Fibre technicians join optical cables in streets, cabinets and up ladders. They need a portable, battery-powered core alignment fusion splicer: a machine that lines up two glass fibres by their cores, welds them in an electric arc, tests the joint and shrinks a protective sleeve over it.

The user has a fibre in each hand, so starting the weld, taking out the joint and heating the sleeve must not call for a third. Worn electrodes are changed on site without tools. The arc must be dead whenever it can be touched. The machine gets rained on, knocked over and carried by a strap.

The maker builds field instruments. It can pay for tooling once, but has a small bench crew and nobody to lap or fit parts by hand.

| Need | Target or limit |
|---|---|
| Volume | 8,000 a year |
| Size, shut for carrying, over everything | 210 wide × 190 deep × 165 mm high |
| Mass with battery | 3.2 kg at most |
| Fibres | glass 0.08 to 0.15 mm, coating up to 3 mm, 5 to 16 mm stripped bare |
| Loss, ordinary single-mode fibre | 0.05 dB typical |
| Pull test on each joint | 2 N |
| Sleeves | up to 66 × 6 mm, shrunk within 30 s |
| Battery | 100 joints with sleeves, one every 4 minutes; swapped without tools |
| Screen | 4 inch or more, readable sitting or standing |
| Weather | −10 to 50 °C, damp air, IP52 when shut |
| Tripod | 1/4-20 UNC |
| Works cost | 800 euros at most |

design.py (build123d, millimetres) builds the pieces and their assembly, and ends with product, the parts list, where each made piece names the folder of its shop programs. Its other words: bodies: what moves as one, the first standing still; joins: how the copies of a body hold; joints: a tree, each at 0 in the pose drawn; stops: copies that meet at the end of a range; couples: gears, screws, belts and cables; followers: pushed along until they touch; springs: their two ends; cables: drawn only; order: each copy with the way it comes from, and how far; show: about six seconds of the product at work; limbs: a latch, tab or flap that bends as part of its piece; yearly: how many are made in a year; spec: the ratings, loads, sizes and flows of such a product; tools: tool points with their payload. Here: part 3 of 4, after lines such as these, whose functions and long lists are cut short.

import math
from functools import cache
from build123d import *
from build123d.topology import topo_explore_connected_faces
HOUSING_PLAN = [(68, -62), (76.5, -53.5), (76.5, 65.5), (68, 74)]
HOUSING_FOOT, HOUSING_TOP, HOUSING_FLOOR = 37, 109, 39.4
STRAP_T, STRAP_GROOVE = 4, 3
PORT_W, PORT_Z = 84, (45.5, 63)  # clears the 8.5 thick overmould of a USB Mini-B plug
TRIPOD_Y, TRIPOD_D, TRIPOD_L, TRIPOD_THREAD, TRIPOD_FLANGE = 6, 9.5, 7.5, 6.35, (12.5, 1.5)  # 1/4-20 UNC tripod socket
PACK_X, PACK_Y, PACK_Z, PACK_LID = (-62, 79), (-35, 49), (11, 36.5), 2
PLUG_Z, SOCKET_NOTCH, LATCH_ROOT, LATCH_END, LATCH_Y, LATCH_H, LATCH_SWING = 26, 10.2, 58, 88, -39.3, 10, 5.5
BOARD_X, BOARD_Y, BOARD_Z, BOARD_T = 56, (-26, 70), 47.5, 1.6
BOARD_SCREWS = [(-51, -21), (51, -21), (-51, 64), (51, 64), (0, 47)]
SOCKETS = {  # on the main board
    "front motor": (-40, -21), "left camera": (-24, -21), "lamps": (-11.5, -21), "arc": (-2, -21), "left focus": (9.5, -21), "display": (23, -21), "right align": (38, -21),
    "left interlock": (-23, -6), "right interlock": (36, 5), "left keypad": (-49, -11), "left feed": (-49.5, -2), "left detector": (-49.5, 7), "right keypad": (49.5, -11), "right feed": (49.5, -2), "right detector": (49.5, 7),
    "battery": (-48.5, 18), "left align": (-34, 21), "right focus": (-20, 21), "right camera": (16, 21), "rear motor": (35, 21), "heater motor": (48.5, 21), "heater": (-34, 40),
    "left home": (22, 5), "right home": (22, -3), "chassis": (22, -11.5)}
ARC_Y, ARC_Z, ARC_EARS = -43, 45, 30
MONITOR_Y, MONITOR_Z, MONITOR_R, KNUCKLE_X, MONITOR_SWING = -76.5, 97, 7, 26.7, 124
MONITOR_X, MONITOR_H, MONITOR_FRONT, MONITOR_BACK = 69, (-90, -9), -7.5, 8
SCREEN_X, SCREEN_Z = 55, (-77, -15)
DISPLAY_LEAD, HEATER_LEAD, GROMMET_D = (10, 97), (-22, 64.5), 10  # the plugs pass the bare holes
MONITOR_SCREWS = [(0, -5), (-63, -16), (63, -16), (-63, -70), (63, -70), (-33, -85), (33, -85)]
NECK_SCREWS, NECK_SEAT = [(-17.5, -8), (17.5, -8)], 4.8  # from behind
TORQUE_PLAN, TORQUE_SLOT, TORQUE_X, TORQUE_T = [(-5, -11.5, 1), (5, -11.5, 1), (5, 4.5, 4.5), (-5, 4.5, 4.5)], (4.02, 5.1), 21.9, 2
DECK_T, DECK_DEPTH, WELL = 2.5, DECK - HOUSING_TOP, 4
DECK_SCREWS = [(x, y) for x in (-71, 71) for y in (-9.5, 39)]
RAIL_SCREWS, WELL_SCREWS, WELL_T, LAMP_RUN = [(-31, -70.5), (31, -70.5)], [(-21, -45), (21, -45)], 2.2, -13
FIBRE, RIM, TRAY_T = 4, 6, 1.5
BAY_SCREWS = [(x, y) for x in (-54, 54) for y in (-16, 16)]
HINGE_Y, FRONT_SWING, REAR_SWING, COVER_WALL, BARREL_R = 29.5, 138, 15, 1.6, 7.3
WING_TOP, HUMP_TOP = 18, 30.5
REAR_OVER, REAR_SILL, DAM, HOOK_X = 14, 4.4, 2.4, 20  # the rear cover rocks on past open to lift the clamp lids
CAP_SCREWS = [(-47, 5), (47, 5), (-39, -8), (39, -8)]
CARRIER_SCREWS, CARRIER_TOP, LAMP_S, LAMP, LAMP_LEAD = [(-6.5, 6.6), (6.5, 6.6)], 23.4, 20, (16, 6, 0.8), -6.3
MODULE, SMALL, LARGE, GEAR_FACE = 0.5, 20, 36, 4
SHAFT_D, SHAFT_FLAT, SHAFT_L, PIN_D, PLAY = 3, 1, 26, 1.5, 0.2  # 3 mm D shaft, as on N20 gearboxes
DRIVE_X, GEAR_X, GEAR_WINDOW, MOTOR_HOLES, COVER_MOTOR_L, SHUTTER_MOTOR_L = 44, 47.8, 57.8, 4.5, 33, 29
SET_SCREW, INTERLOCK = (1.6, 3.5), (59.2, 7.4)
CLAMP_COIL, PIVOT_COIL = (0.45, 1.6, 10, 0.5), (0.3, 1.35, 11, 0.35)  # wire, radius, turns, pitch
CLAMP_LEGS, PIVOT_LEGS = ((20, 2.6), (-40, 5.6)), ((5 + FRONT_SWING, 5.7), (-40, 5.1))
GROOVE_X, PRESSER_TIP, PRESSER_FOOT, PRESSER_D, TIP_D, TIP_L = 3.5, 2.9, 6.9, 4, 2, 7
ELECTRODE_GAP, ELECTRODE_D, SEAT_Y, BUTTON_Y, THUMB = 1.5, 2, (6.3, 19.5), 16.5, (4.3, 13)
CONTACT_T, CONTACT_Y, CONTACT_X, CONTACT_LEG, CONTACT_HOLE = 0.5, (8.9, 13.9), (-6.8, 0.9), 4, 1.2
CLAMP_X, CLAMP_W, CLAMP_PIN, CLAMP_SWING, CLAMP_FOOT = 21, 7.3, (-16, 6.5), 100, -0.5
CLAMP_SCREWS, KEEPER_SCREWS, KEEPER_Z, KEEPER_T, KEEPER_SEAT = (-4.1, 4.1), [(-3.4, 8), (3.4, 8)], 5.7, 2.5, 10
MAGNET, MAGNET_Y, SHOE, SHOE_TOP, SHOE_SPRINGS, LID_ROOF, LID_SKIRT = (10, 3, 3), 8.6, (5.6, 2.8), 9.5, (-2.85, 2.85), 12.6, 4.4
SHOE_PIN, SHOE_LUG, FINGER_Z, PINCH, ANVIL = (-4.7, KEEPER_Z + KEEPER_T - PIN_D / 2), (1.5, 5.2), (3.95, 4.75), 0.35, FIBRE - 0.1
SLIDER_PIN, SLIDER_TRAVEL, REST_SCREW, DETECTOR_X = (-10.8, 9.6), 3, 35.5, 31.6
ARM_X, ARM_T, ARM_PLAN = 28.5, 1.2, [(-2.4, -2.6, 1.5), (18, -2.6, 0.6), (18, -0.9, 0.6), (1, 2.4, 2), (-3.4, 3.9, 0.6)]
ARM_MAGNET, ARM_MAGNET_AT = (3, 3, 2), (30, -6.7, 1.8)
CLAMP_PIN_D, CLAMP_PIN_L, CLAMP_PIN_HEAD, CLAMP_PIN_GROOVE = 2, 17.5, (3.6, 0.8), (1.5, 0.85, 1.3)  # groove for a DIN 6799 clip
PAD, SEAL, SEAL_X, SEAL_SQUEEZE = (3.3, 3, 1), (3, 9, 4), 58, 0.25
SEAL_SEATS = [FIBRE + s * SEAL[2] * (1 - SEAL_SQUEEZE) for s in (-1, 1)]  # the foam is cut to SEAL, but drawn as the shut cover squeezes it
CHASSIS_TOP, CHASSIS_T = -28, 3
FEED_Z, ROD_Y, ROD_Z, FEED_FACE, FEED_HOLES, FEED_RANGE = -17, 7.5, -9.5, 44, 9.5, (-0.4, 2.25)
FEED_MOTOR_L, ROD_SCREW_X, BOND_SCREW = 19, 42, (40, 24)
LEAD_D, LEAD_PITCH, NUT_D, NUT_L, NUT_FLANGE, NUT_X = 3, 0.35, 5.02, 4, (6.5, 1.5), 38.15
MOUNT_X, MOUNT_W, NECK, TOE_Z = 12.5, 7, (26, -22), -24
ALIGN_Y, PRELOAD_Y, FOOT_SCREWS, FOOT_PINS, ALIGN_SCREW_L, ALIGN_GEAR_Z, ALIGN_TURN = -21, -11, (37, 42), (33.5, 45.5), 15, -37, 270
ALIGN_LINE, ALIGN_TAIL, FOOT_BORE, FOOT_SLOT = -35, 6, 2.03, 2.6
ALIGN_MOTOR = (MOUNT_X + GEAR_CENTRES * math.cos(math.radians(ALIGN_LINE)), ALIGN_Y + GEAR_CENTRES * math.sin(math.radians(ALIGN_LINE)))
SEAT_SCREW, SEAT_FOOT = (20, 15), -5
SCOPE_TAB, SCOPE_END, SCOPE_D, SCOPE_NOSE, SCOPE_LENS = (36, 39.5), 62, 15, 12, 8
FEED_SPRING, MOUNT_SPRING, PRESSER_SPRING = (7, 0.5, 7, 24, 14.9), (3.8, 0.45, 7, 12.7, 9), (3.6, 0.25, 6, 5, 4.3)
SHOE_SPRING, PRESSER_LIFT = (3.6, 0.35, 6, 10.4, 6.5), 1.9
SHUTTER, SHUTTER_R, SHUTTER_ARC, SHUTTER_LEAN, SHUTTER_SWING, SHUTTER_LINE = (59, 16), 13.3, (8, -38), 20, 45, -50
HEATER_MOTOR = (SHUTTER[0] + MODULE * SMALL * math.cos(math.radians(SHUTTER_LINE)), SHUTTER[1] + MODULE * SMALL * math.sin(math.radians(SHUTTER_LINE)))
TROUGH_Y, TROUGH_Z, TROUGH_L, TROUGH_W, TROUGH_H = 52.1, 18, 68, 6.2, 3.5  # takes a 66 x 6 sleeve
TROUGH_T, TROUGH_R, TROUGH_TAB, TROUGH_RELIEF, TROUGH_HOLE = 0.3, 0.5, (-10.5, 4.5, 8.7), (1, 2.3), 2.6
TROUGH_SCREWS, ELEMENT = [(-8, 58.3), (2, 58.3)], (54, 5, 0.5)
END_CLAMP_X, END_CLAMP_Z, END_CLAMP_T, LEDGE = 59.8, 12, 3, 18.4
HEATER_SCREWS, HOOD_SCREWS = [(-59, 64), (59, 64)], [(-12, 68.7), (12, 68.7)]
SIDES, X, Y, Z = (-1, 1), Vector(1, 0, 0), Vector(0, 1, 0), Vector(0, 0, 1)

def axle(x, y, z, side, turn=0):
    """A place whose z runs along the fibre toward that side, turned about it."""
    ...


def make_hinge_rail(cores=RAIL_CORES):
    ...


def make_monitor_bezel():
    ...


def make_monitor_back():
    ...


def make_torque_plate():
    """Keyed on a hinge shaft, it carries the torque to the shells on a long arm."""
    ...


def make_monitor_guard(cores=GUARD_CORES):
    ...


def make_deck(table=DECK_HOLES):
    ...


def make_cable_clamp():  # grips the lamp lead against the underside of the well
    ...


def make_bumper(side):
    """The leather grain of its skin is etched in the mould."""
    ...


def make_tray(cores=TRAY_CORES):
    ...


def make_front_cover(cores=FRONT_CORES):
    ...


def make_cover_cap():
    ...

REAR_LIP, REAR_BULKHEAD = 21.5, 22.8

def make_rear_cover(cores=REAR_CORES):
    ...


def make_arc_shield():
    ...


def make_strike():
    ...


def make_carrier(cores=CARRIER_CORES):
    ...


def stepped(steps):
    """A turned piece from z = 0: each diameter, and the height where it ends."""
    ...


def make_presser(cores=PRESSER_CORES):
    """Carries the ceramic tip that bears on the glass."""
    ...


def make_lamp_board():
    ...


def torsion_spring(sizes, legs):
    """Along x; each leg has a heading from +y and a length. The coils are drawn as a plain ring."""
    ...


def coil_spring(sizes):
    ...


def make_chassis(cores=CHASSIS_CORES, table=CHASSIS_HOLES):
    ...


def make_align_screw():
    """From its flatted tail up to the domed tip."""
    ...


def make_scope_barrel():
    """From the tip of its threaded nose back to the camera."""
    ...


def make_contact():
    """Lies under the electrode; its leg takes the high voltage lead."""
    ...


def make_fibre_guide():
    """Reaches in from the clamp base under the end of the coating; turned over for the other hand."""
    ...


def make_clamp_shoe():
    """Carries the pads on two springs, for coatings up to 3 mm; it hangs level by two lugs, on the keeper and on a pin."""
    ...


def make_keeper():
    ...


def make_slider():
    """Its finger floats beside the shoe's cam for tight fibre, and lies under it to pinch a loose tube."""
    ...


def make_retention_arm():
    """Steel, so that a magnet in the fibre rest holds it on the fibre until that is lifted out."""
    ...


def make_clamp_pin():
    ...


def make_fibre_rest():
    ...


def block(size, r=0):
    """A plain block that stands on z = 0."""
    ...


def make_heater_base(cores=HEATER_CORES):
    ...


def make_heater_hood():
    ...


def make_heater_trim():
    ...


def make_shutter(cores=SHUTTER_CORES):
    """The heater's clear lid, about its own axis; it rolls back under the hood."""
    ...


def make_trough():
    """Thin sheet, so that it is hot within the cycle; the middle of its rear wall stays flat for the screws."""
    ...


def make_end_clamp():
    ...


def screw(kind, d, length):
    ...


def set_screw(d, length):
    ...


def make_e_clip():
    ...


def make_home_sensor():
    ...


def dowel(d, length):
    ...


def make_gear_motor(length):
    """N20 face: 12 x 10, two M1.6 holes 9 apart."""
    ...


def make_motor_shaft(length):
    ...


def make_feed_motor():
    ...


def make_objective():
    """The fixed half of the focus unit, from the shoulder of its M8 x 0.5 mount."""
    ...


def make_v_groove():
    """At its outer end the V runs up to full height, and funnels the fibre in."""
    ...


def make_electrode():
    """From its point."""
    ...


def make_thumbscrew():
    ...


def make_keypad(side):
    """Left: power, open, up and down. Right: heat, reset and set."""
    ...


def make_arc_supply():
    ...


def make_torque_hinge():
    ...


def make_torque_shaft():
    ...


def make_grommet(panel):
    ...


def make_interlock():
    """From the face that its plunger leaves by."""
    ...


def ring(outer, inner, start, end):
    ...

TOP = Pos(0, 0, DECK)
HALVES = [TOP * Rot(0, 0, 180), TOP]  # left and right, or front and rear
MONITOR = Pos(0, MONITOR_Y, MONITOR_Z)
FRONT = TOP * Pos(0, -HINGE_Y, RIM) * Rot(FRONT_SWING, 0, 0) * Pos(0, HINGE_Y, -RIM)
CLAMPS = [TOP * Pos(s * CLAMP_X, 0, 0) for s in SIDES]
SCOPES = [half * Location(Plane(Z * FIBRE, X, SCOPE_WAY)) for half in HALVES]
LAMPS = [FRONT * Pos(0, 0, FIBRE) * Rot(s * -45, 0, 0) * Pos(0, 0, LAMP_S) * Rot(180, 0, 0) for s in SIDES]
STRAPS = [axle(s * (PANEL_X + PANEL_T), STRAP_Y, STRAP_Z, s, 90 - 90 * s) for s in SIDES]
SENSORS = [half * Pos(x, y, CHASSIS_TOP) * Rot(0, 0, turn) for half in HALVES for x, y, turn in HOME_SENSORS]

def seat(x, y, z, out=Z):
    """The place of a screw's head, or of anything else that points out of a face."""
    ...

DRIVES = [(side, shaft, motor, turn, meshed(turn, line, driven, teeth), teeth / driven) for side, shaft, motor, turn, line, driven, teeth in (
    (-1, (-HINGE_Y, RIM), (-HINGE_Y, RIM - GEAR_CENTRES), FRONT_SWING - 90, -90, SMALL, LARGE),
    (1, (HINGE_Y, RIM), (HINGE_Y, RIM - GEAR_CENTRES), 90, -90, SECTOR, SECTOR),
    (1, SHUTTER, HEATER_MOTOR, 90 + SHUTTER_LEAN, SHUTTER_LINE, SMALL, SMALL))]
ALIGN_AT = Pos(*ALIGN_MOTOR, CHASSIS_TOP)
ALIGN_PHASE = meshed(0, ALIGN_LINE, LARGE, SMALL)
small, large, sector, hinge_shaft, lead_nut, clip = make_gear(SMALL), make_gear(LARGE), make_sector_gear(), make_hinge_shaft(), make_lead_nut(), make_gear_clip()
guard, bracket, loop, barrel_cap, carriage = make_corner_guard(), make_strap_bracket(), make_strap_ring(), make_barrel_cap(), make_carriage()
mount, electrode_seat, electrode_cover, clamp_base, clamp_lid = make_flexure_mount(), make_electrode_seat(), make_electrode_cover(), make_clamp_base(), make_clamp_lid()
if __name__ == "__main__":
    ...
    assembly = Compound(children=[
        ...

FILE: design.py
        *[seat(x, y, BOARD_Z + BOARD_T) * screw("TAPPING", 2.2, 6.5) for x, y in BOARD_SCREWS],  # Board screw
        Pos(0, ARC_Y, ARC_Z) * make_arc_supply(),  # Arc supply-1
        *[seat(s * ARC_EARS, ARC_Y, ARC_Z + 2) * screw("TAPPING", 2.2, 6.5) for s in SIDES],  # Supply screw
        MONITOR * make_hinge_rail(),  # Hinge rail-1
        *[MONITOR * axle(s * (KNUCKLE_X + 0.7), 0, 0, s) * make_torque_hinge() for s in SIDES],  # Torque hinge
        *[MONITOR * axle(s * (KNUCKLE_X + 0.7), 0, 0, s) * make_torque_shaft() for s in SIDES],  # Torque shaft

        *[MONITOR * axle(s * TORQUE_X, 0, 0, s, 90 - 90 * s) * make_torque_plate() for s in SIDES],  # Torque plate
        MONITOR * make_monitor_bezel(),  # Monitor bezel-1
        MONITOR * make_monitor_back(),  # Monitor back-1
        MONITOR * Pos(0, 0, sum(SCREEN_Z) / 2) * Rot(90, 0, 0) * block((116, 68, -MONITOR_FRONT - 2)),  # Display-1
        MONITOR * make_monitor_guard(),  # Monitor guard-1
        *[MONITOR * seat(x, -4, z, -Y) * screw("TAPPING", 2.2, 9.5) for x, z in MONITOR_SCREWS],  # Monitor screw
        *[MONITOR * seat(x, NECK_SEAT, z, Y) * screw("TAPPING", 2.2, 9.5) for x, z in NECK_SCREWS],  # Monitor screw
        TOP * make_deck(),  # Deck-1
        *[TOP * seat(x, y, -2) * screw("TAPPING", 2.2, 13) for x, y in DECK_SCREWS + RAIL_SCREWS],  # Deck screw
        seat(DISPLAY_LEAD[0], -61.85, DISPLAY_LEAD[1], -Y) * make_grommet(2.4),  # Display grommet-1
        TOP * Pos(*HEATER_LEAD, 0) * make_grommet(DECK_T),  # Heater grommet-1
        TOP * make_bumper(-1),  # Left bumper-1
        TOP * make_bumper(1),  # Right bumper-1
        TOP * make_keypad(-1),  # Left keypad-1
        TOP * make_keypad(1),  # Right keypad-1
        TOP * Pos(0, -51, -WELL) * block((6, 6, 1.5), 2.9),  # Cover stop-1
        TOP * Pos(0, 0, -WELL - WELL_T) * make_cable_clamp(),  # Cable clamp-1
        *[TOP * Pos(x, y, -WELL - 1) * ring(4.7, 2.2, 0, 0.5) for x, y in WELL_SCREWS],  # Well washer
        *[TOP * seat(x, y, -WELL - 0.5) * screw("TAPPING", 2.2, 6.5) for x, y in WELL_SCREWS],  # Well screw
        TOP * make_tray(),  # Tray-1
        *[TOP * seat(x, y, TRAY_T) * screw("ISO7045", 2.5, 10) for x, y in BAY_SCREWS],  # Bay screw
        *[TOP * Location(Plane((s * 57.93, -HINGE_Y, RIM), Y * s, X * s)) * barrel_cap for s in SIDES],  # Barrel cap
        *[TOP * Pos(s * SEAL_X, 0, SEAL_SEATS[0]) * block((*SEAL[:2], FIBRE - SEAL_SEATS[0])) for s in SIDES],  # End seal
        *[FRONT * Pos(s * SEAL_X, 0, FIBRE) * block((*SEAL[:2], SEAL_SEATS[1] - FIBRE)) for s in SIDES],  # End seal
        *[TOP * Pos(s * INTERLOCK[0], INTERLOCK[1], 4.4) * Rot(0, 0, 90 + 90 * s) * make_interlock() for s in SIDES],  # Interlock switch
        *[TOP * Pos(s * INTERLOCK[0], INTERLOCK[1], 2.6) * dowel(1.2, 4.6) for s in SIDES],  # Interlock plunger
        *[TOP * axle(side * DRIVE_X, *motor, side) * make_gear_motor(COVER_MOTOR_L) for side, _, motor, *_ in DRIVES[:2]],  # Cover motor
        *[TOP * axle(side * DRIVE_X, *motor, side, turn) * make_motor_shaft(9.5) for side, _, motor, _, turn, _ in DRIVES[:2]],  # Cover motor shaft
        TOP * axle(DRIVE_X, *HEATER_MOTOR, 1) * make_gear_motor(SHUTTER_MOTOR_L),  # Shutter motor-1
        TOP * axle(DRIVE_X, *HEATER_MOTOR, 1, DRIVES[2][4]) * make_motor_shaft(9.5),  # Shutter motor shaft-1
        *[TOP * seat(side * (DRIVE_X + 2), y + s * MOTOR_HOLES, z, X * side) * screw("ISO7045", 1.6, 4) for side, _, (y, z), *_ in DRIVES for s in SIDES],  # Motor screw
        *[TOP * axle(side * GEAR_X, *shaft, side, turn) * small for side, shaft, _, turn, *_ in DRIVES[::2]],  # Small gear
        *[TOP * axle(side * GEAR_X, *motor, side, turn) * small for side, _, motor, _, turn, _ in DRIVES[2:]],  # Small gear
        *[TOP * axle(side * GEAR_X, *motor, side, turn) * large for side, _, motor, _, turn, _ in DRIVES[:1]],  # Large gear
        *[TOP * axle(GEAR_X, *at, 1, turn) * sector for at, turn in zip(DRIVES[1][1:3], DRIVES[1][3:5])],  # Sector gear
        *[TOP * axle(s * x, *shaft, s, turn) * hinge_shaft for x, (_, shaft, _, turn, *_) in zip((31, 32, 35), DRIVES) for s in SIDES],  # Hinge shaft
        *[TOP * axle(side * (GEAR_X - 1.6), *shaft, side) * ring(5, 3.1, 0, 1.5) for side, shaft, *_ in DRIVES],  # Gear spacer
        *[TOP * axle(side * (GEAR_X + GEAR_FACE), *motor, side) * clip for side, _, motor, *_ in DRIVES],  # Gear clip
        FRONT * make_front_cover(),  # Front cover-1
        FRONT * make_cover_cap(),  # Cover cap-1
        *[FRONT * seat(x, y, WING_TOP + COVER_WALL) * screw("TAPPING", 2.2, 6.5) for x, y in CAP_SCREWS],  # Cap screw
        *[FRONT * seat(s * 37.3, -HINGE_Y, RIM - SHAFT_FLAT - SET_SCREW[1], -Z) * screw("TAPPING", *SET_SCREW) for s in SIDES],  # Knuckle screw
        FRONT * seat(0, -HINGE_Y, RIM - PIN_D / 2 - SET_SCREW[1] + 0.04, -Z) * screw("TAPPING", *SET_SCREW),  # Knuckle screw-3
        *[FRONT * Pos(s * 42, 15.4, 13) * block((12, 2, 2)) for s in SIDES],  # Cover magnet
        FRONT * make_carrier(),  # Presser carrier-1
        *[FRONT * seat(x, y, CARRIER_TOP - 1.5, -Z) * screw("TAPPING", 2.2, 6.5) for x, y in CARRIER_SCREWS],  # Carrier screw
        *[FRONT * Pos(s * GROOVE_X, 0, PRESSER_FOOT) * make_presser() for s in SIDES],  # Presser
        *[FRONT * Pos(s * GROOVE_X, 0, PRESSER_TIP) * dowel(TIP_D, TIP_L) for s in SIDES],  # Presser tip
        *[FRONT * Pos(s * GROOVE_X, 0, CARRIER_TOP + 1.2) * coil_spring(PRESSER_SPRING) for s in SIDES],  # Presser spring
        LAMPS[0] * make_lamp_board(),  # Front lamp board-1
        LAMPS[1] * make_lamp_board(),  # Rear lamp board-1
        TOP * axle(-12, -HINGE_Y, RIM, 1) * dowel(PIN_D, 24),  # Pivot pin-1
        TOP * Pos(6.6, -HINGE_Y, RIM) * torsion_spring(PIVOT_COIL, PIVOT_LEGS),  # Pivot spring-1
        TOP * make_rear_cover(),  # Rear cover-1
        TOP * Pos(0, REAR_BULKHEAD, 14) * Rot(90, 0, 0) * make_arc_shield(),  # Arc shield-1
        *[TOP * Pos(s * 43, REAR_BULKHEAD - 0.02, 12.6) * Rot(90, 0, 0) * make_strike() for s in SIDES],  # Magnet strike
        TOP * make_chassis(),  # Chassis-1
        *[half * carriage for half in HALVES],  # Carriage
        *[half * axle(17.5, s * ROD_Y, ROD_Z, 1) * dowel(4, 26) for half in HALVES for s in SIDES],  # Guide rod
        *[half * Pos(ROD_SCREW_X, s * ROD_Y, ROD_Z + 5) * set_screw(2, 3) for half in HALVES for s in SIDES],  # Rod screw
        TOP * seat(*BOND_SCREW, CHASSIS_TOP) * screw("ISO7045", 2, 4),  # Bond screw-1
        *[place * make_home_sensor() for place in SENSORS],  # Home sensor
        *[half * axle(NUT_X, 0, FEED_Z, 1) * lead_nut for half in HALVES],  # Lead nut
        *[half * Pos(MOUNT_X, ALIGN_Y, CHASSIS_TOP) * lead_nut for half in HALVES],  # Lead nut
        *[half * axle(FEED_FACE, 0, FEED_Z, 1) * make_feed_motor() for half in HALVES],  # Feed motor
        *[half * axle(17.5, 0, FEED_Z, 1) * stepped([(2, 5.5), (LEAD_D, 24.9), (2, 34.4)]) for half in HALVES],  # Feed screw
        *[half * seat(FEED_FACE + 1, s * FEED_HOLES, FEED_Z, X) * screw("ISO7045", 2, 4) for half in HALVES for s in SIDES],  # Feed motor screw
        *[half * axle(20.2, 0, FEED_Z, 1) * coil_spring(FEED_SPRING) for half in HALVES],  # Feed spring
        *[half * mount for half in HALVES],  # Flexure mount
        *[half * seat(MOUNT_X, y, CHASSIS_TOP + 3) * screw("ISO7045", 2, 6) for half in HALVES for y in FOOT_SCREWS],  # Mount screw
        *[half * Pos(MOUNT_X, y, CHASSIS_TOP - CHASSIS_T) * dowel(2, 6) for half in HALVES for y in FOOT_PINS],  # Mount pin
        *[half * Pos(MOUNT_X, PRELOAD_Y, TOE_Z + 4) * coil_spring(MOUNT_SPRING) for half in HALVES],  # Mount spring
        *[half * Pos(MOUNT_X, PRELOAD_Y, 0) * ring(2.6, 2.1, CHASSIS_TOP, TOE_Z + 4 + MOUNT_SPRING[4]) for half in HALVES],  # Preload spacer
        *[half * seat(MOUNT_X, PRELOAD_Y, TOE_Z + 4 + MOUNT_SPRING[4]) * screw("ISO4762", 2, 20) for half in HALVES],  # Preload screw
        *[half * Pos(GROOVE_X, 0, 0) * make_v_groove() for half in HALVES],  # V-groove
        *[half * Pos(MOUNT_X, ALIGN_Y, TOE_Z - ALIGN_SCREW_L) * make_align_screw() for half in HALVES],  # Align screw
        *[half * Pos(MOUNT_X, ALIGN_Y, ALIGN_GEAR_Z) * large for half in HALVES],  # Large gear
        *[half * Pos(*ALIGN_MOTOR, ALIGN_GEAR_Z) * Rot(0, 0, ALIGN_PHASE) * small for half in HALVES],  # Small gear
        *[half * seat(*spot, ALIGN_GEAR_Z, -Z) * clip for half in HALVES for spot in ((MOUNT_X, ALIGN_Y), ALIGN_MOTOR)],  # Gear clip
        *[half * ALIGN_AT * Rot(0, 0, 90) * Rot(180, 0, 0) * make_gear_motor(19) for half in HALVES],  # Align motor
        *[half * ALIGN_AT * Rot(0, 0, ALIGN_PHASE) * Rot(180, 0, 0) * make_motor_shaft(11) for half in HALVES],  # Align motor shaft
        *[half * ALIGN_AT * seat(0, s * MOTOR_HOLES, -CHASSIS_T, -Z) * screw("ISO7045", 1.6, 5) for half in HALVES for s in SIDES],  # Align motor screw
        *[scope * Pos(0, 0, SCOPE_TAB[0]) * make_scope_barrel() for scope in SCOPES],  # Scope barrel
        *[scope * Pos(0, 0, SCOPE_TAB[0] - 1.5) * make_objective() for scope in SCOPES],  # Focus unit
        *[scope * ring(8, 5, 15, SCOPE_TAB[0] - 6.5) for scope in SCOPES],  # Objective
        *[scope * Pos(0, 0, SCOPE_END) * block((16, 16, 4), 1) for scope in SCOPES],  # Camera
        *[half * electrode_seat for half in HALVES],  # Electrode seat
        *[half * seat(s * SEAT_SCREW[0], SEAT_SCREW[1], SEAT_FOOT + 2) * screw("ISO7045", 2, 6) for half in HALVES for s in SIDES],  # Seat screw
        *[half * Pos(*THUMB, FIBRE) * ring(3.5, 2.5, -4, 0) for half in HALVES],  # Seat insert
        *[half * Pos(0, 0, FIBRE - ELECTRODE_D / 2 - CONTACT_T) * make_contact() for half in HALVES],  # Electrode contact
        *[half * seat(0, ELECTRODE_GAP / 2, FIBRE, Y) * make_electrode() for half in HALVES],  # Electrode
        *[half * electrode_cover for half in HALVES],  # Electrode cover
        *[half * Pos(*THUMB, 10) * make_thumbscrew() for half in HALVES],  # Thumbscrew
        *[half * make_fibre_rest() for half in HALVES],  # Fibre rest
        *[half * Pos(*ARM_MAGNET_AT) * block(ARM_MAGNET) for half in HALVES],  # Arm magnet
        *[half * seat(REST_SCREW, 0, 1) * screw("ISO7045", 2, 4) for half in HALVES],  # Rest screw
        *[half * Pos(DETECTOR_X, 0, 1) * block((3.6, 3.4, FIBRE - 1.3), 0.3) for half in HALVES],  # Fibre detector
        *[place * clamp_base for place in CLAMPS],  # Clamp base
        *[place * seat(0, y, TRAY_T) * screw("ISO7045", 2, 5) for place in CLAMPS for y in CLAMP_SCREWS],  # Clamp screw
        *[place * Pos(0, MAGNET_Y, KEEPER_Z - MAGNET[2]) * block(MAGNET) for place in CLAMPS],  # Clamp magnet
        *[place * Pos(0, 0, TRAY_T + 1 + s) * Rot(0, 90 + 90 * s, 0) * make_fibre_guide() for s, place in zip(SIDES, CLAMPS)],  # Fibre guide
        *[place * clamp_lid for place in CLAMPS],  # Clamp lid
        *[place * Rot(0, 0, 90 - 90 * s) * make_clamp_shoe() for s, place in zip(SIDES, CLAMPS)],  # Clamp shoe
        *[place * axle(-5, *SHOE_PIN, 1) * dowel(PIN_D, 10) for place in CLAMPS],  # Shoe pin
        *[place * Pos(x, 0, LID_ROOF - SHOE_SPRING[4]) * coil_spring(SHOE_SPRING) for place in CLAMPS for x in SHOE_SPRINGS],  # Shoe spring
        *[place * Pos(s * (SHOE[0] - PAD[0] / 2), 0, ANVIL) * block(PAD) for place in CLAMPS for s in SIDES],  # Clamp pad
        *[place * Pos(0, 0, KEEPER_Z) * make_keeper() for place in CLAMPS],  # Keeper
        *[place * seat(x, y, KEEPER_SEAT) * screw("ISO4762", 2, 4) for place in CLAMPS for x, y in KEEPER_SCREWS],  # Keeper screw
        *[place * Pos(-s * SLIDER_TRAVEL / 2, 0, 0) * make_slider() for s, place in zip(SIDES, CLAMPS)],  # Slider
        *[place * axle(-5, *SLIDER_PIN, 1) * dowel(PIN_D, 10) for place in CLAMPS],  # Slider pin

        *[place * axle(-s * (CLAMP_W + 0.1 + CLAMP_PIN_GROOVE[2]), *CLAMP_PIN, s) * make_clamp_pin() for s, place in zip(SIDES, CLAMPS)],  # Clamp pin

        *[place * axle(-s * (CLAMP_W + 0.52), *CLAMP_PIN, s, -90) * make_e_clip() for s, place in zip(SIDES, CLAMPS)],  # Pin clip
        *[place * Pos(0, *CLAMP_PIN) * torsion_spring(CLAMP_COIL, CLAMP_LEGS) for place in CLAMPS],  # Clamp spring
        *[TOP * axle(s * (ARM_X + ARM_T / 2) - ARM_T / 2, *CLAMP_PIN, 1, CLAMP_SWING) * make_retention_arm() for s in SIDES],  # Retention arm
        TOP * make_heater_base(),  # Heater base-1
        *[TOP * seat(x, y, 2) * screw("ISO7045", 2.5, 6) for x, y in HEATER_SCREWS],  # Heater screw
        TOP * Pos(0, TROUGH_Y, TROUGH_Z) * make_trough(),  # Trough-1
        *[TOP * seat(x, y, TROUGH_Z + TROUGH_T) * screw("TAPPING", 2.2, 6.5) for x, y in TROUGH_SCREWS],  # Trough screw
        TOP * Pos(0, TROUGH_Y, TROUGH_Z - ELEMENT[2]) * block(ELEMENT),  # Film heater-1
        *[TOP * axle(s * END_CLAMP_X - jaw * END_CLAMP_T / 2, TROUGH_Y, END_CLAMP_Z, jaw, 90 - 90 * jaw) * make_end_clamp() for s in SIDES for jaw in SIDES],  # End clamp
        TOP * Pos(0, *SHUTTER) * Rot(SHUTTER_LEAN, 0, 0) * make_shutter(),  # Shutter-1
        TOP * make_heater_hood(),  # Heater hood-1
        TOP * make_heater_trim(),  # Heater trim-1
        *[TOP * seat(x, y, -DECK_T, -Z) * screw("TAPPING", 2.2, 9.5) for x, y in HOOD_SCREWS],  # Hood screw
    ])


# The product

def made(name, material, finish, **more):
    return {name: {"folder": name.lower().replace(" ", "_"), "material": material, "finish": finish, **more}}


def bought(names, what, finish="zinc steel", **more):
    return {name: {"bought": what, "finish": finish, **more} for name in names.split(", ")}


def copies(name, *numbers):
    return [f"{name}-{k}" for k in numbers]


def every(name, count):
    return copies(name, *range(1, count + 1))


def point(place, x=0, y=0, z=0):
    return list((place * Pos(x, y, z)).position)


def way(place, x=0, y=0, z=0):
    return list((place * Pos(x, y, z)).position - place.position)


def put(names, source, travel=30, **more):
    return {"put": [names] if isinstance(names, str) else names, "from": list(source), "travel": travel, **more}


def group(name, *steps):
    return {"group": name, "steps": list(steps)}


def thread(male, d, pitch, start, end):
    return {"male": male, "d": d, "pitch": pitch, "from": start, "to": end}


def joint(name, kind, on, at, axis, span=None, **more):
    return {"name": name, "type": kind, "on": on, "moves": name, "at": at, "axis": list(axis), **({"range": list(span)} if span else {}), **more}


BLACK, GREY, RUBBER = "#1f1f20 plastic", "#8e979c", "black rubber"
NYLON, BLEND = "PA6-GF30", "PC-ABS V0"
HANDS = [(1, "left", -1, HALVES[0]), (2, "right", 1, HALVES[1])]
COVERS, LAMP_BOARDS = ("front", "rear", "heater"), ["Front lamp board-1", "Rear lamp board-1"]
COVER_GEARS, MOTOR_GEARS, OPENING = ("Small gear-1", "Sector gear-1", "Small gear-2"), ("Large gear-1", "Sector gear-2", "Small gear-3"), way(FRONT, z=-1)
COVER_MOTORS = [("Cover motor-1", "Cover motor shaft-1"), ("Cover motor-2", "Cover motor shaft-2"), ("Shutter motor-1", "Shutter motor shaft-1")]
COVER_MOTOR, SHUTTER_MOTOR = (f"N20 gear motor 5 V 0.6 W, {ratio}:1, with 3.3 V encoder and {torque} N m slip clutch" for ratio, torque in ((1000, 0.25), (298, 0.12)))
ALIGN_STEPPER = "geared stepper motor 10 mm 5 V 0.6 W, 100:1"
FEED_STEPPER = "geared stepper motor 15 mm 5 V 1 W, 30:1, with M3 x 0.35 lead screw"  # 0.6 micrometres a step
FOCUS_UNIT = "motorised focus unit with 2.5x objective 3.3 V 0.3 W, I2C with address pin"
MOTOR_THREADS = [thread(False, 1.6, 0.35, [s * MOTOR_HOLES, 0, 0], [s * MOTOR_HOLES, 0, -3]) for s in SIDES]

pieces = {
    **made("Base", BLEND, BLACK), **made("Housing", BLEND, BLACK), **made("Left panel", BLEND, "#6c7377 plastic"), **made("Right panel", BLEND, "#6c7377 plastic"),
    **made("Corner guard", "rubber CR", RUBBER), **made("Left bumper", "rubber CR", "#2e2c2a rubber"), **made("Right bumper", "rubber CR", "#2e2c2a rubber"),
    **made("Monitor guard", "rubber CR", RUBBER), **made("Port cap", "rubber CR", RUBBER),
    **made("Tripod insert", "brass C360", "brass", threads=[thread(False, TRIPOD_THREAD, 1.27, [0, 0, 0], [0, 0, TRIPOD_L])]),
    **made("Cable clamp", NYLON, BLACK), **made("Strap bracket", NYLON, BLACK), **made("Strap ring", "stainless steel 304", "chrome"),
    **made("Battery case", BLEND, BLACK), **made("Battery lid", BLEND, BLACK),
    **made("Main board", "FR4", "green"), **made("Front lamp board", "FR4", "black"), **made("Rear lamp board", "FR4", "white"),
    **made("Hinge rail", NYLON, BLACK), **made("Monitor bezel", BLEND, BLACK), **made("Monitor back", BLEND, BLACK), **made("Torque plate", "stainless steel 430", "stainless steel"),
    **made("Deck", "aluminium A380", GREY + " paint"), **made("Tray", NYLON, BLACK), **made("Barrel cap", NYLON, BLACK), **made("End seal", "foam", "black foam"),
    **made("Small gear", NYLON, "white plastic"), **made("Large gear", NYLON, "white plastic"), **made("Sector gear", NYLON, "white plastic"), **made("Hinge shaft", "stainless steel 303", "stainless steel"),
    **made("Front cover", NYLON, BLACK), **made("Cover cap", BLEND, GREY + " plastic"), **made("Rear cover", NYLON, BLACK), **made("Presser carrier", NYLON, BLACK),
    **made("Presser", "PPS-GF40", "#5a5854 plastic"), **made("Presser spring", "stainless steel 304", "stainless steel"),
    **made("Pivot spring", "stainless spring steel 301", "stainless steel"), **made("Clamp spring", "stainless spring steel 301", "stainless steel"),
    **made("Arc shield", "stainless steel 430", "stainless steel"), **made("Magnet strike", "stainless steel 430", "stainless steel"),
    **made("Chassis", "aluminium A380", "black paint", threads=[thread(False, SCOPE_NOSE, 0.75, *(point(TOP.inverse() * scope, z=s) for s in SCOPE_TAB)) for scope in SCOPES]),
    **made("Carriage", "zinc", "zinc"),
    **made("Lead nut", "brass C360", "brass", threads=[thread(False, LEAD_D, LEAD_PITCH, [0, 0, -NUT_L], [0, 0, NUT_FLANGE[1]])]),
    **made("Align screw", "stainless steel 303", "stainless steel", threads=[thread(True, LEAD_D, LEAD_PITCH, [0, 0, ALIGN_TAIL], [0, 0, ALIGN_SCREW_L])]),
    **made("Feed spring", "stainless steel 304", "stainless steel"), **made("Mount spring", "stainless steel 304", "stainless steel"),
    **made("Flexure mount", "PBT-GF30", BLACK), **made("Scope barrel", "aluminium 6061-T6", "black anodised aluminium", threads=[thread(True, SCOPE_NOSE, 0.75, [0, 0, -1.5], [0, 0, 2]), thread(False, SCOPE_LENS, 0.5, [0, 0, -1.5], [0, 0, 5])]),
    **made("Electrode seat", "PBT-GF30 V0", "#d9d2b2 plastic"), **made("Electrode contact", "brass C260", "brass"), **made("Electrode cover", "PC V0", "clear"),
    **made("Fibre rest", NYLON, "#333333 plastic"), **made("Clamp base", NYLON, BLACK), **made("Clamp lid", NYLON, "#333333 plastic"), **made("Clamp pad", "rubber NBR", RUBBER),
    **made("Keeper", "stainless steel 430", "stainless steel"), **made("Slider", "acetal (POM)", "white plastic"), **made("Fibre guide", NYLON, "#333333 plastic"),
    **made("Clamp shoe", NYLON, BLACK), **made("Shoe spring", "stainless steel 304", "stainless steel"),
    **made("Clamp pin", "stainless steel 304", "stainless steel"), **made("Retention arm", "stainless steel 430", "stainless steel"),
    **made("Heater base", "PPS-GF40", "#2b2a28 plastic"), **made("Heater hood", "PPS-GF40", "#2b2a28 plastic"), **made("Heater trim", BLEND, GREY + " plastic"),
    **made("Shutter", "PPSU", "clear"), **made("Trough", "aluminium 5052-H32", "#8a8578 paint"), **made("End clamp", "rubber FKM", RUBBER),
    **bought("Base screw", "TAPPING 2.9x9.5"), **bought("Strap screw", "TAPPING 3x12"), **bought("Panel screw", "TAPPING 3x8"), **bought("Knuckle screw", "TAPPING 1.6x3.5"),
    **bought("Board screw, Supply screw, Carrier screw, Well screw, Cap screw, Trough screw", "TAPPING 2.2x6.5"), **bought("Monitor screw, Hood screw", "TAPPING 2.2x9.5", "blackened steel"),
    **bought("Deck screw", "TAPPING 2.2x13", "blackened steel"), **bought("Bay screw", "ISO7045 M2.5x10"), **bought("Heater screw", "ISO7045 M2.5x6"),
    **bought("Motor screw", "ISO7045 M1.6x4"), **bought("Align motor screw", "ISO7045 M1.6x5"), **bought("Clamp screw", "ISO7045 M2x5"),
    **bought("Mount screw, Seat screw", "ISO7045 M2x6"), **bought("Rest screw, Feed motor screw, Bond screw", "ISO7045 M2x4"), **bought("Keeper screw", "ISO4762 M2x4"), **bought("Preload screw", "ISO4762 M2x20"),
    **bought("Guide rod", "ISO2338 4x26"), **bought("Pivot pin", "ISO2338 1.5x24"), **bought("Slider pin, Shoe pin", "knurled dowel pin 1.5 x 10"), **bought("Seat insert", "INSERT M2.5x4", "brass"),
    **bought("Rod screw", "ISO4026 M2x3"), **bought("Mount pin", "ISO2338 2x6"), **bought("Pin clip", "DIN6799 1.5"), **bought("Well washer", "nylon sealing washer 4.7 x 2.2 x 0.5", BLACK, material="PA6"),
    **bought("Preload spacer", "stainless spacer tube 2.6 x 2.1 x 17"), **bought("Gear spacer", "nylon spacer 5 x 3.1 x 1.5", "white plastic", material="PA6"), **bought("Gear clip", "push-on retaining clip for a 3 mm shaft"),
    **bought("Display grommet, Heater grommet", "slit rubber grommet for a 10 mm hole, bore 4", RUBBER, material="rubber"),
    **bought("Clamp magnet", "neodymium bar magnet 10 x 3 x 3, N35", "nickel"), **bought("Arm magnet", "neodymium block magnet 3 x 3 x 2", "nickel"),
    **bought("Cover magnet", "neodymium bar magnet 12 x 2 x 2", "nickel"),  # it only draws the shut covers together, over a gap; the motors hold them
    **bought("Cover stop", "self-adhesive rubber bumper 6 x 1.5", RUBBER, material="rubber"),
    **bought("Thumbscrew", "nylon knurled thumb screw M2.5 x 10", "#efe8d0 plastic", material="PA6", threads=[thread(True, 2.5, 0.45, [0, 0, 0], [0, 0, -10])]),
    **bought("Cell pack", "lithium-ion pack, 8 cells 18650, 14.4 V 6380 mAh, with protection circuit and thermistor", "blue plastic", grams=400),
    **bought("Battery socket", "battery blade socket, 3 poles, 7 A, 0.8 mm lead-in", BLACK, grams=2), **bought("Battery plug", "battery blade plug, 3 poles, 7 A", BLACK, grams=2),
    **bought("Arc supply", "potted high voltage module 14.4 V (10 to 20) 12 W, 4 kV, 5 to 20 mA set by 0 to 3 V, with current monitor", BLACK, grams=45),
    **bought("Display", "5 inch touch display module 5 V 1.5 W", "#0c1620 plastic", grams=85),
    **bought("Left keypad", "membrane keypad, 4 keys", "#2a2a2a plastic", grams=2), **bought("Right keypad", "membrane keypad, 3 keys", "#2a2a2a plastic", grams=2),
    **bought("Torque hinge, Torque shaft", "knurled barrel torque hinge 10 mm, 0.3 N m", BLACK),
    **bought("Cover motor", COVER_MOTOR, grams=12, threads=MOTOR_THREADS), **bought("Cover motor shaft", COVER_MOTOR),
    **bought("Shutter motor", SHUTTER_MOTOR, grams=11, threads=MOTOR_THREADS), **bought("Shutter motor shaft", SHUTTER_MOTOR),
    **bought("Align motor", ALIGN_STEPPER, grams=9, threads=MOTOR_THREADS), **bought("Align motor shaft", ALIGN_STEPPER),
    **bought("Feed motor", FEED_STEPPER, grams=16), **bought("Feed screw", FEED_STEPPER, grams=2, threads=[thread(True, LEAD_D, LEAD_PITCH, [0, 0, 5.5], [0, 0, 24.9])]),
    **bought("Focus unit", FOCUS_UNIT, BLACK, grams=6, threads=[thread(True, SCOPE_LENS, 0.5, [0, 0, 0], [0, 0, 4])]), **bought("Objective", FOCUS_UNIT, BLACK, grams=2),
    **bought("Home sensor", "slotted photo-interrupter 3.3 V, 3 mm gap, open collector", BLACK, grams=0.2),
    **bought("Camera", "CMOS camera module 3.3 V 0.3 W", "green", grams=3),
    **bought("V-groove", "zirconia V-groove block", "#3c55c8 plastic", material="ceramic", grams=0.5),
    **bought("Presser tip", "polished zirconia pin 2 x 7", "#8d8a84 plastic", material="ceramic", grams=0.1),
    **bought("Electrode", "tungsten splicer electrode 2 mm with button", "steel"),
    **bought("Fibre detector", "reflective photo sensor 5 V, open collector", "white plastic", grams=0.1),
    **bought("Interlock switch, Interlock plunger", "detector switch, subminiature, 1.5 mm travel, 0.3 N", BLACK),
    **bought("Film heater", "thick-film alumina heater 14.4 V 30 W (50 W at most), with thermistor and thermal fuse", "white plastic", material="ceramic", grams=0.5)}

bodies = {
    "frame": [],
    "front cover": ["Front cover-1", "Cover cap-1", "Presser carrier-1", "Pivot pin-1", "Small gear-1", *every("Hinge shaft", 2), *every("Cap screw", 4), *every("Knuckle screw", 3), *every("Cover magnet", 2), *every("Carrier screw", 2), *copies("End seal", 3, 4), *LAMP_BOARDS],
    "rear cover": ["Rear cover-1", "Arc shield-1", "Sector gear-1", *every("Magnet strike", 2), *copies("Hinge shaft", 3, 4)],
    "heater cover": ["Shutter-1", "Small gear-2", *copies("Hinge shaft", 5, 6)],
    **{f"{name} motor": [shaft, f"Gear clip-{k}", gear] for k, name, gear, (_, shaft) in zip((1, 2, 3), COVERS, MOTOR_GEARS, COVER_MOTORS)},
    **{f"{hand} interlock": [f"Interlock plunger-{k}"] for k, hand, *_ in HANDS}, "port cap": ["Port cap-1"],
    "monitor": ["Monitor bezel-1", "Monitor back-1", "Display-1", "Monitor guard-1", *every("Torque shaft", 2), *every("Torque plate", 2), *every("Monitor screw", 9)],
    "battery": ["Battery case-1", "Battery lid-1", "Cell pack-1", "Battery socket-1"]}
joins = [
    *([guard, "Base-1", "glue"] for guard in every("Corner guard", 4)), ["Tripod insert-1", "Base-1", "press"], *([switch, "Tray-1", "glue"] for switch in every("Interlock switch", 2)), ["Battery plug-1", "Base-1", "glue"],
    ["Battery lid-1", "Battery case-1", "weld"], ["Cell pack-1", "Battery case-1", "glue"], ["Battery socket-1", "Battery case-1", "glue"], ["Monitor guard-1", "Monitor bezel-1", "glue"], ["Display-1", "Monitor bezel-1", "glue"],
    *([name, "Deck-1", "glue"] for name in ("Left bumper-1", "Right bumper-1", "Left keypad-1", "Right keypad-1", "Cover stop-1")),
    *([gear, shaft, "press"] for gear, shaft in zip([*COVER_GEARS, *MOTOR_GEARS, *copies("Small gear", 4, 5), *copies("Large gear", 2, 3)], [*copies("Hinge shaft", 1, 4, 6), *(shaft for _, shaft in COVER_MOTORS), *every("Align motor shaft", 2), *every("Align screw", 2)])),  # a push fit: the flat drives, and a clip or a wall keeps the gear on
    *([clip, shaft, "clamp"] for clip, shaft in zip(every("Gear clip", 7), [*(shaft for _, shaft in COVER_MOTORS), *(f"{name}-{k}" for k in (1, 2) for name in ("Align screw", "Align motor shaft"))])),
    ["Display grommet-1", "Housing-1", "snap"], ["Heater grommet-1", "Deck-1", "snap"],  # squeezed into their holes
    *([board, "Presser carrier-1", "glue"] for board in LAMP_BOARDS), ["Arc shield-1", "Rear cover-1", "glue"], ["Heater trim-1", "Heater hood-1", "glue"]]
joints = [
    joint("monitor", "hinge", "frame", point(MONITOR), -X, (0, MONITOR_SWING), holds_by=["Torque hinge-1", "Torque shaft-1"]),
    *(joint(f"{hand} interlock", "slide", "frame", point(TOP, s * INTERLOCK[0], INTERLOCK[1], RIM), Z, (-1.5, 0)) for _, hand, s, _ in HANDS),
    joint("port cap", "slide", "frame", [0, HOUSING_PLAN[3][1], sum(PORT_Z) / 2], Y, (0, 10), loose=True),
    joint("battery", "slide", "frame", [0, TRIPOD_Y, PLUG_Z], X, (0, 145), comes_out=True, after={"battery latch": LATCH_SWING})]
limbs = [{"name": "battery latch", "of": "Battery case-1", "box": [[LATCH_ROOT + 0.5, LATCH_Y - 2, PACK_Z[0] - 2], [LATCH_END + 2, LATCH_Y + 2.6, 24]], "at": [LATCH_ROOT, LATCH_Y + 1, PACK_Z[0] + LATCH_H / 2], "axis": list(Z), "range": [0, LATCH_SWING]}]
stops = [{"joint": "battery", "at": 0, "between": ["Battery case-1", "Base-1"]},
         {"joint": "monitor", "at": 0, "between": ["Monitor guard-1", "Corner guard-3"]}, {"joint": "monitor", "at": MONITOR_SWING, "between": ["Monitor bezel-1", "Hinge rail-1"]},
         {"joint": "heater cover", "at": 0, "between": ["Shutter-1", "Heater base-1"]}, {"joint": "heater cover", "at": -SHUTTER_SWING, "between": ["Shutter-1", "Heater hood-1"]},
         {"joint": "front cover", "at": -FRONT_SWING, "between": ["Front cover-1", "Tray-1"]}, {"joint": "front cover", "at": 0, "between": ["Cover cap-1", "Cover stop-1"]},
         *({"joint": "rear cover", "at": at, "between": ["Rear cover-1", "Tray-1"]} for at in (-REAR_OVER, REAR_SWING))]
couples, followers = [], [{"joint": f"{hand} interlock", "between": [f"Interlock plunger-{k}", "Front cover-1"], "toward": 1} for k, hand, *_ in HANDS]
springs = [{"copy": "Pivot spring-1", "from": ["frame", point(TOP, 4.7, -HINGE_Y + 3, TRAY_T + 0.15)], "to": ["front cover", point(FRONT, 8.5, -24, 8)]}]
MOTOR_TURN = {"front motor": FRONT_SWING * SMALL / LARGE, "rear motor": -REAR_SWING, "heater motor": SHUTTER_SWING}
TIPPING_TURN = 100 * SMALL / LARGE
ARMS_DOWN = {f"{hand} retention arm": -CLAMP_SWING for _, hand, *_ in HANDS}  # the ribs of the shutting front cover tip a raised arm over, and it falls onto its magnet
SHOE_RANGE = (KEEPER_Z + KEEPER_T + 1 - SHOE_TOP, LID_ROOF - SHOE_TOP)

for name, (side, shaft, motor, _, _, ratio), gears, unit, span in zip(COVERS, DRIVES, zip(COVER_GEARS, MOTOR_GEARS), COVER_MOTORS, ((-FRONT_SWING, 0), (-REAR_OVER, REAR_SWING), (-SHUTTER_SWING, 0))):
    first = {"after": {"rear motor": MOTOR_TURN["rear motor"], **ARMS_DOWN}} if name == "front" else {}
    joints += [joint(f"{name} motor", "hinge", "frame", point(TOP, side * GEAR_X, *motor), X, sorted(-v / ratio for v in span), holds_by=list(unit), **first),  # finds its place against a stop, on its clutch
               joint(f"{name} cover", "hinge", "frame", point(TOP, 0, *shaft), X, span)]
    couples += [{"follows": f"{name} cover", "drive": f"{name} motor", "ratio": -ratio, "between": list(gears)}]

for k, hand, s, half in HANDS:
    pair, clamp = (2 * k - 1, 2 * k), CLAMPS[k - 1]
    stage, lid, shoe, arm, presser, groove, finger, tongue = (f"{hand} {name}" for name in ("stage", "clamp", "shoe", "retention arm", "presser", "groove", "slider finger", "slider tongue"))
    slider = clamp * Pos(-s * SLIDER_TRAVEL / 2, 0, 0)
    bodies |= {
        f"{hand} feed": [f"Feed screw-{k}"], f"{hand} align motor": [f"Align motor shaft-{k}", f"Small gear-{k + 3}", f"Gear clip-{2 * k + 3}"], f"{hand} align screw": [f"Align screw-{k}", f"Large gear-{k + 1}", f"Gear clip-{2 * k + 2}"],
        stage: [*(f"{name}-{k}" for name in ("Carriage", "Lead nut", "Fibre rest", "Rest screw", "Fibre detector", "Arm magnet", "Clamp base", "Fibre guide", "Clamp pin", "Pin clip", "Clamp magnet")), *copies("Clamp screw", *pair)],
        lid: [*(f"{name}-{k}" for name in ("Clamp lid", "Keeper", "Slider pin", "Shoe pin")), *copies("Keeper screw", *pair)], shoe: [f"Clamp shoe-{k}", *copies("Clamp pad", *pair)],
        f"{hand} ring": [f"Strap ring-{k}"], f"{hand} slider": [f"Slider-{k}"], arm: [f"Retention arm-{k}"], presser: [f"Presser-{k}", f"Presser tip-{k}"], f"{hand} focus": [f"Objective-{k}"]}
    joins += [[f"{a}-{k}", b if "-" in b else f"{b}-{k}", how] for a, b, how in (
        ("Barrel cap", "Tray-1", "glue"), ("End seal", "Tray-1", "glue"), ("Cover magnet", "Front cover-1", "glue"), ("Magnet strike", "Rear cover-1", "glue"),
        ("Torque hinge", "Hinge rail-1", "press"), ("Lead nut", "Carriage", "press"), ("V-groove", "Flexure mount", "glue"), ("Camera", "Scope barrel", "glue"),
        ("Seat insert", "Electrode seat", "press"), ("Electrode contact", "Electrode seat", "glue"), ("Fibre detector", "Fibre rest", "glue"), ("Arm magnet", "Fibre rest", "glue"), ("Clamp magnet", "Clamp base", "glue"), ("Fibre guide", "Clamp base", "glue"),  # the seat inserts are set hot
        ("Slider pin", "Clamp lid", "press"), ("Shoe pin", "Clamp lid", "press"), ("Pin clip", "Clamp pin", "snap"), ("Presser tip", "Presser", "glue"))]
    joins += [[f"{a}-{n}", b, how] for n in pair for a, b, how in (("Clamp pad", f"Clamp shoe-{k}", "glue"), ("End clamp", "Heater base-1", "glue"), ("Home sensor", "Chassis-1", "glue"), ("Mount pin", "Chassis-1", "press"))]
    joins += [[f"Lead nut-{k + 2}", "Chassis-1", "press"], [f"Hinge shaft-{k + 2}", "Rear cover-1", "press"], [f"Hinge shaft-{k + 4}", "Shutter-1", "press"], [f"End seal-{k + 2}", "Front cover-1", "glue"]]
    joints += [
        joint(f"{hand} feed", "hinge", "frame", point(half, FEED_FACE, 0, FEED_Z), X * s, [360 * v / LEAD_PITCH for v in FEED_RANGE]),
        joint(stage, "slide", "frame", point(half, 33, 0, ROD_Z), X * -s, FEED_RANGE),
        joint(f"{hand} align motor", "hinge", "frame", point(half * ALIGN_AT), Z, [v * ALIGN_TURN * LARGE / SMALL for v in SIDES]),
        joint(f"{hand} align screw", "screw", "frame", point(half, MOUNT_X, ALIGN_Y, CHASSIS_TOP), Z, (-ALIGN_TURN, ALIGN_TURN), pitch=LEAD_PITCH),  # counted each way from the home sensor, without a stop
        joint(lid, "hinge", stage, point(clamp, 0, *CLAMP_PIN), X, (0, CLAMP_SWING), holds_by=[f"Keeper-{k}", f"Clamp magnet-{k}"]),  # the rear cover lifts it off the magnet, and the spring opens it
        joint(shoe, "slide", lid, point(clamp, z=SHOE_TOP), Z, SHOE_RANGE),
        joint(f"{hand} ring", "hinge", "frame", point(STRAPS[k - 1], z=STRAP_GROOVE / 2), Y, slack=True),
        joint(f"{hand} slider", "slide", lid, point(clamp, 0, *SLIDER_PIN), X * s, (0, SLIDER_TRAVEL), holds_by=[f"Slider-{k}", f"Clamp lid-{k}"]),
        joint(arm, "hinge", stage, point(TOP, s * ARM_X, *CLAMP_PIN), X, (-CLAMP_SWING, 0), holds_by=[f"Retention arm-{k}", f"Arm magnet-{k}"]),
        joint(presser, "slide", "front cover", point(FRONT, s * GROOVE_X, 0, CARRIER_TOP), way(FRONT, z=1), (0, PRESSER_LIFT)),
        joint(f"{hand} focus", "slide", "frame", point(SCOPES[k - 1], z=25), way(SCOPES[k - 1], z=1), (-1, 1), holds_by=[f"Focus unit-{k}", f"Objective-{k}"])]
    limbs += [{"name": groove, "of": f"Flexure mount-{k}", "box": [[0, -30, -25], [17, NECK[0], 1]], "at": point(half, MOUNT_X, *NECK), "axis": list(X * -s), "range": [-0.35, 0.35], "with": [f"V-groove-{k}"]},
              {"name": finger, "of": f"Slider-{k}", "box": [[-1, -11.6, 3], [1, 2, 5.5]], "at": point(slider, 0, -11.7, sum(FINGER_Z) / 2), "axis": list(X), "range": [0, 14]},
              {"name": tongue, "of": f"Slider-{k}", "box": [[-1.5, -8.2, 8], [1.5, -6, 13.3]], "at": point(slider, 0, -7.45, 13.4), "axis": list(X), "range": [-7, 0]}]
    couples += [{"follows": stage, "drive": f"{hand} feed", "ratio": LEAD_PITCH / 360, "between": [f"Lead nut-{k}", f"Feed screw-{k}"]},
                {"follows": f"{hand} align screw", "drive": f"{hand} align motor", "ratio": -SMALL / LARGE, "between": [f"Large gear-{k + 1}", f"Small gear-{k + 3}"]}]
    followers += [{"joint": groove, "between": [groove, f"Align screw-{k}"], "toward": -1}, {"joint": presser, "between": [f"Presser tip-{k}", f"V-groove-{k}"], "toward": -1},
                  {"joint": shoe, "between": [f"Clamp pad-{2 * k}", f"Clamp base-{k}"], "toward": -1}, {"joint": shoe, "between": [f"Clamp shoe-{k}", finger], "toward": -1},
                  {"joint": tongue, "between": [tongue, f"Clamp lid-{k}"], "toward": 1},
                  {"joint": lid, "between": [f"Keeper-{k}", "Rear cover-1"], "pushed": True}, {"joint": arm, "between": [f"Retention arm-{k}", "Front cover-1"], "pushed": True}]
    stops += [{"joint": shoe, "at": at, "between": [f"Clamp shoe-{k}", f"{name}-{k}"]} for at, name in zip(SHOE_RANGE, ("Keeper", "Clamp lid"))]
    stops += [{"joint": stage, "at": at, "between": [f"{name}-{k}", "Chassis-1"]} for at, name in zip(FEED_RANGE, ("Lead nut", "Carriage"))]
    stops += [{"joint": lid, "at": CLAMP_SWING, "between": [f"Clamp lid-{k}", f"Clamp base-{k}"]}, *({"joint": arm, "at": at, "between": [f"Retention arm-{k}", f"{name}-{k}"]} for at, name in ((-CLAMP_SWING, "Fibre rest"), (0, "Clamp base")))]
    springs += [
        {"copy": f"Feed spring-{k}", "from": ["frame", point(half, 20.2, 0, FEED_Z)], "to": [stage, point(half, 20.2 + FEED_SPRING[4], 0, FEED_Z)]},
        {"copy": f"Mount spring-{k}", "from": [groove, point(half, MOUNT_X, PRELOAD_Y, TOE_Z + 4)], "to": ["frame", point(half, MOUNT_X, PRELOAD_Y, TOE_Z + 4 + MOUNT_SPRING[4])]},
        {"copy": f"Presser spring-{k}", "from": [presser, point(FRONT, s * GROOVE_X, 0, CARRIER_TOP + 1.2)], "to": ["front cover", point(FRONT, s * GROOVE_X, 0, HUMP_TOP - COVER_WALL)]},
        *({"copy": f"Shoe spring-{n}", "from": [shoe, point(clamp, x, 0, LID_ROOF - SHOE_SPRING[4])], "to": [lid, point(clamp, x, 0, LID_ROOF)]} for n, x in zip(pair, SHOE_SPRINGS)),
        {"copy": f"Clamp spring-{k}", "from": [stage, point(clamp, -2.5, CLAMP_PIN[0] + 3.3, TRAY_T + 0.2)], "to": [lid, point(clamp, 2.5, CLAMP_PIN[0] + 1.9, 8.9)]}]


def lead(d, *stops, cores=SIDES):
    """A pair of wires, d wide, through points of the frame, or (body, point); a socket's name ends it on the main board."""
    if isinstance(stops[-1], str):
        stops = [*stops[:-1], *((*SOCKETS[stops[-1]], BOARD_Z + z) for z in (14, BOARD_T))]
    on, spots = zip(*(stop if isinstance(stop[0], str) else ("frame", stop) for stop in stops))
    headings = [(Vector(b) - Vector(a)).normalized() for a, b in zip(spots[:1] + spots, spots[1:] + spots[-1:])]
    beside = Vector(1, 1).normalized() * d / 4
    return [{"d": d / len(cores), "finish": RUBBER, "through": [[body, list(Vector(spot) + beside * s), list(heading)] for body, spot, heading in zip(on, spots, headings)]} for s in cores]


def route(place, *spots):
    return [point(place, *spot) for spot in spots]


LAMP_PADS = [("front cover", point(place, LAMP_LEAD, 0, LAMP[2])) for place in LAMPS]
leads = [  # each bundle is drawn as one pair, without its service loop
    lead(3, *(("battery", spot) for spot in ((-55.5, -14, 24), (-58, -11, 26), (-59, TRIPOD_Y - 10, PLUG_Z + 3.5)))),
    lead(3, (PACK_X[0] - 3, 14, PLUG_Z + 7), (-67, 15, HOUSING_FLOOR), (-62, 17, 60), "battery"),
    lead(2, (0, ARC_Y + 12, ARC_Z + 9), (0, ARC_Y + 16, ARC_Z + 15), "arc"),
    lead(2, *route(TOP, (-18, TROUGH_Y, TROUGH_Z - ELEMENT[2]), (-20, 58, 10), *((HEATER_LEAD[0] - 1, HEATER_LEAD[1], z) for z in (3, -6)), (-28, 58, -30)), "heater"),
    lead(2, *route(TOP, (DRIVE_X - SHUTTER_MOTOR_L, *HEATER_MOTOR), (8, 63.5, 9), (-16, 63.5, 8), *((HEATER_LEAD[0] + 1, HEATER_LEAD[1], z) for z in (3, -6)), (0, 62, -24), (30, 58, -36)), "heater motor"),
    lead(2, *(("monitor", spot) for spot in route(MONITOR, *((-DISPLAY_LEAD[0], y, z) for y, z in ((0, -16), (2.5, -8), (4, -3), (8, -3))))), (0, -65, 82), *((DISPLAY_LEAD[0], y, DISPLAY_LEAD[1]) for y in (-65, -57)), (22, -54, 75), "display"),
    lead(1.2, *route(TOP, (BOND_SCREW[0] + 2, BOND_SCREW[1], CHASSIS_TOP + 0.6), (54, 30, -26), (54, 30, -36)), "chassis", cores=[0]),
    *(lead(1, *route(TOP, *((s * x, y, z) for x, y, z in ((57.3, INTERLOCK[1], 0.9), (54.8, INTERLOCK[1], 0.6), (54.8, 9, -5), (61, 11, -20), (61, 11, -34)))), f"{hand} interlock") for _, hand, s, _ in HANDS),
    lead(0.8, LAMP_PADS[1], *(("front cover", point(FRONT, -8.2, y, 17)) for y in (8, -8)), LAMP_PADS[0]),
    lead(0.8, LAMP_PADS[0], *(("front cover", spot) for spot in route(FRONT, (-7, -18, 12.5), (-7, -21.4, 8.5), (-7, -21.4, 5.4))), *route(TOP, (-7, -22.5, 7.5), (-7, -20.6, 6), (-7, -20.4, -3), (-8, -27, -7.5), (-9.5, -36.5, -7.5), *((LAMP_RUN, y, -WELL - WELL_T - 0.2) for y in (-41, -49)), (LAMP_RUN, -54, -20), (LAMP_RUN, -54, -40)), "lamps")]
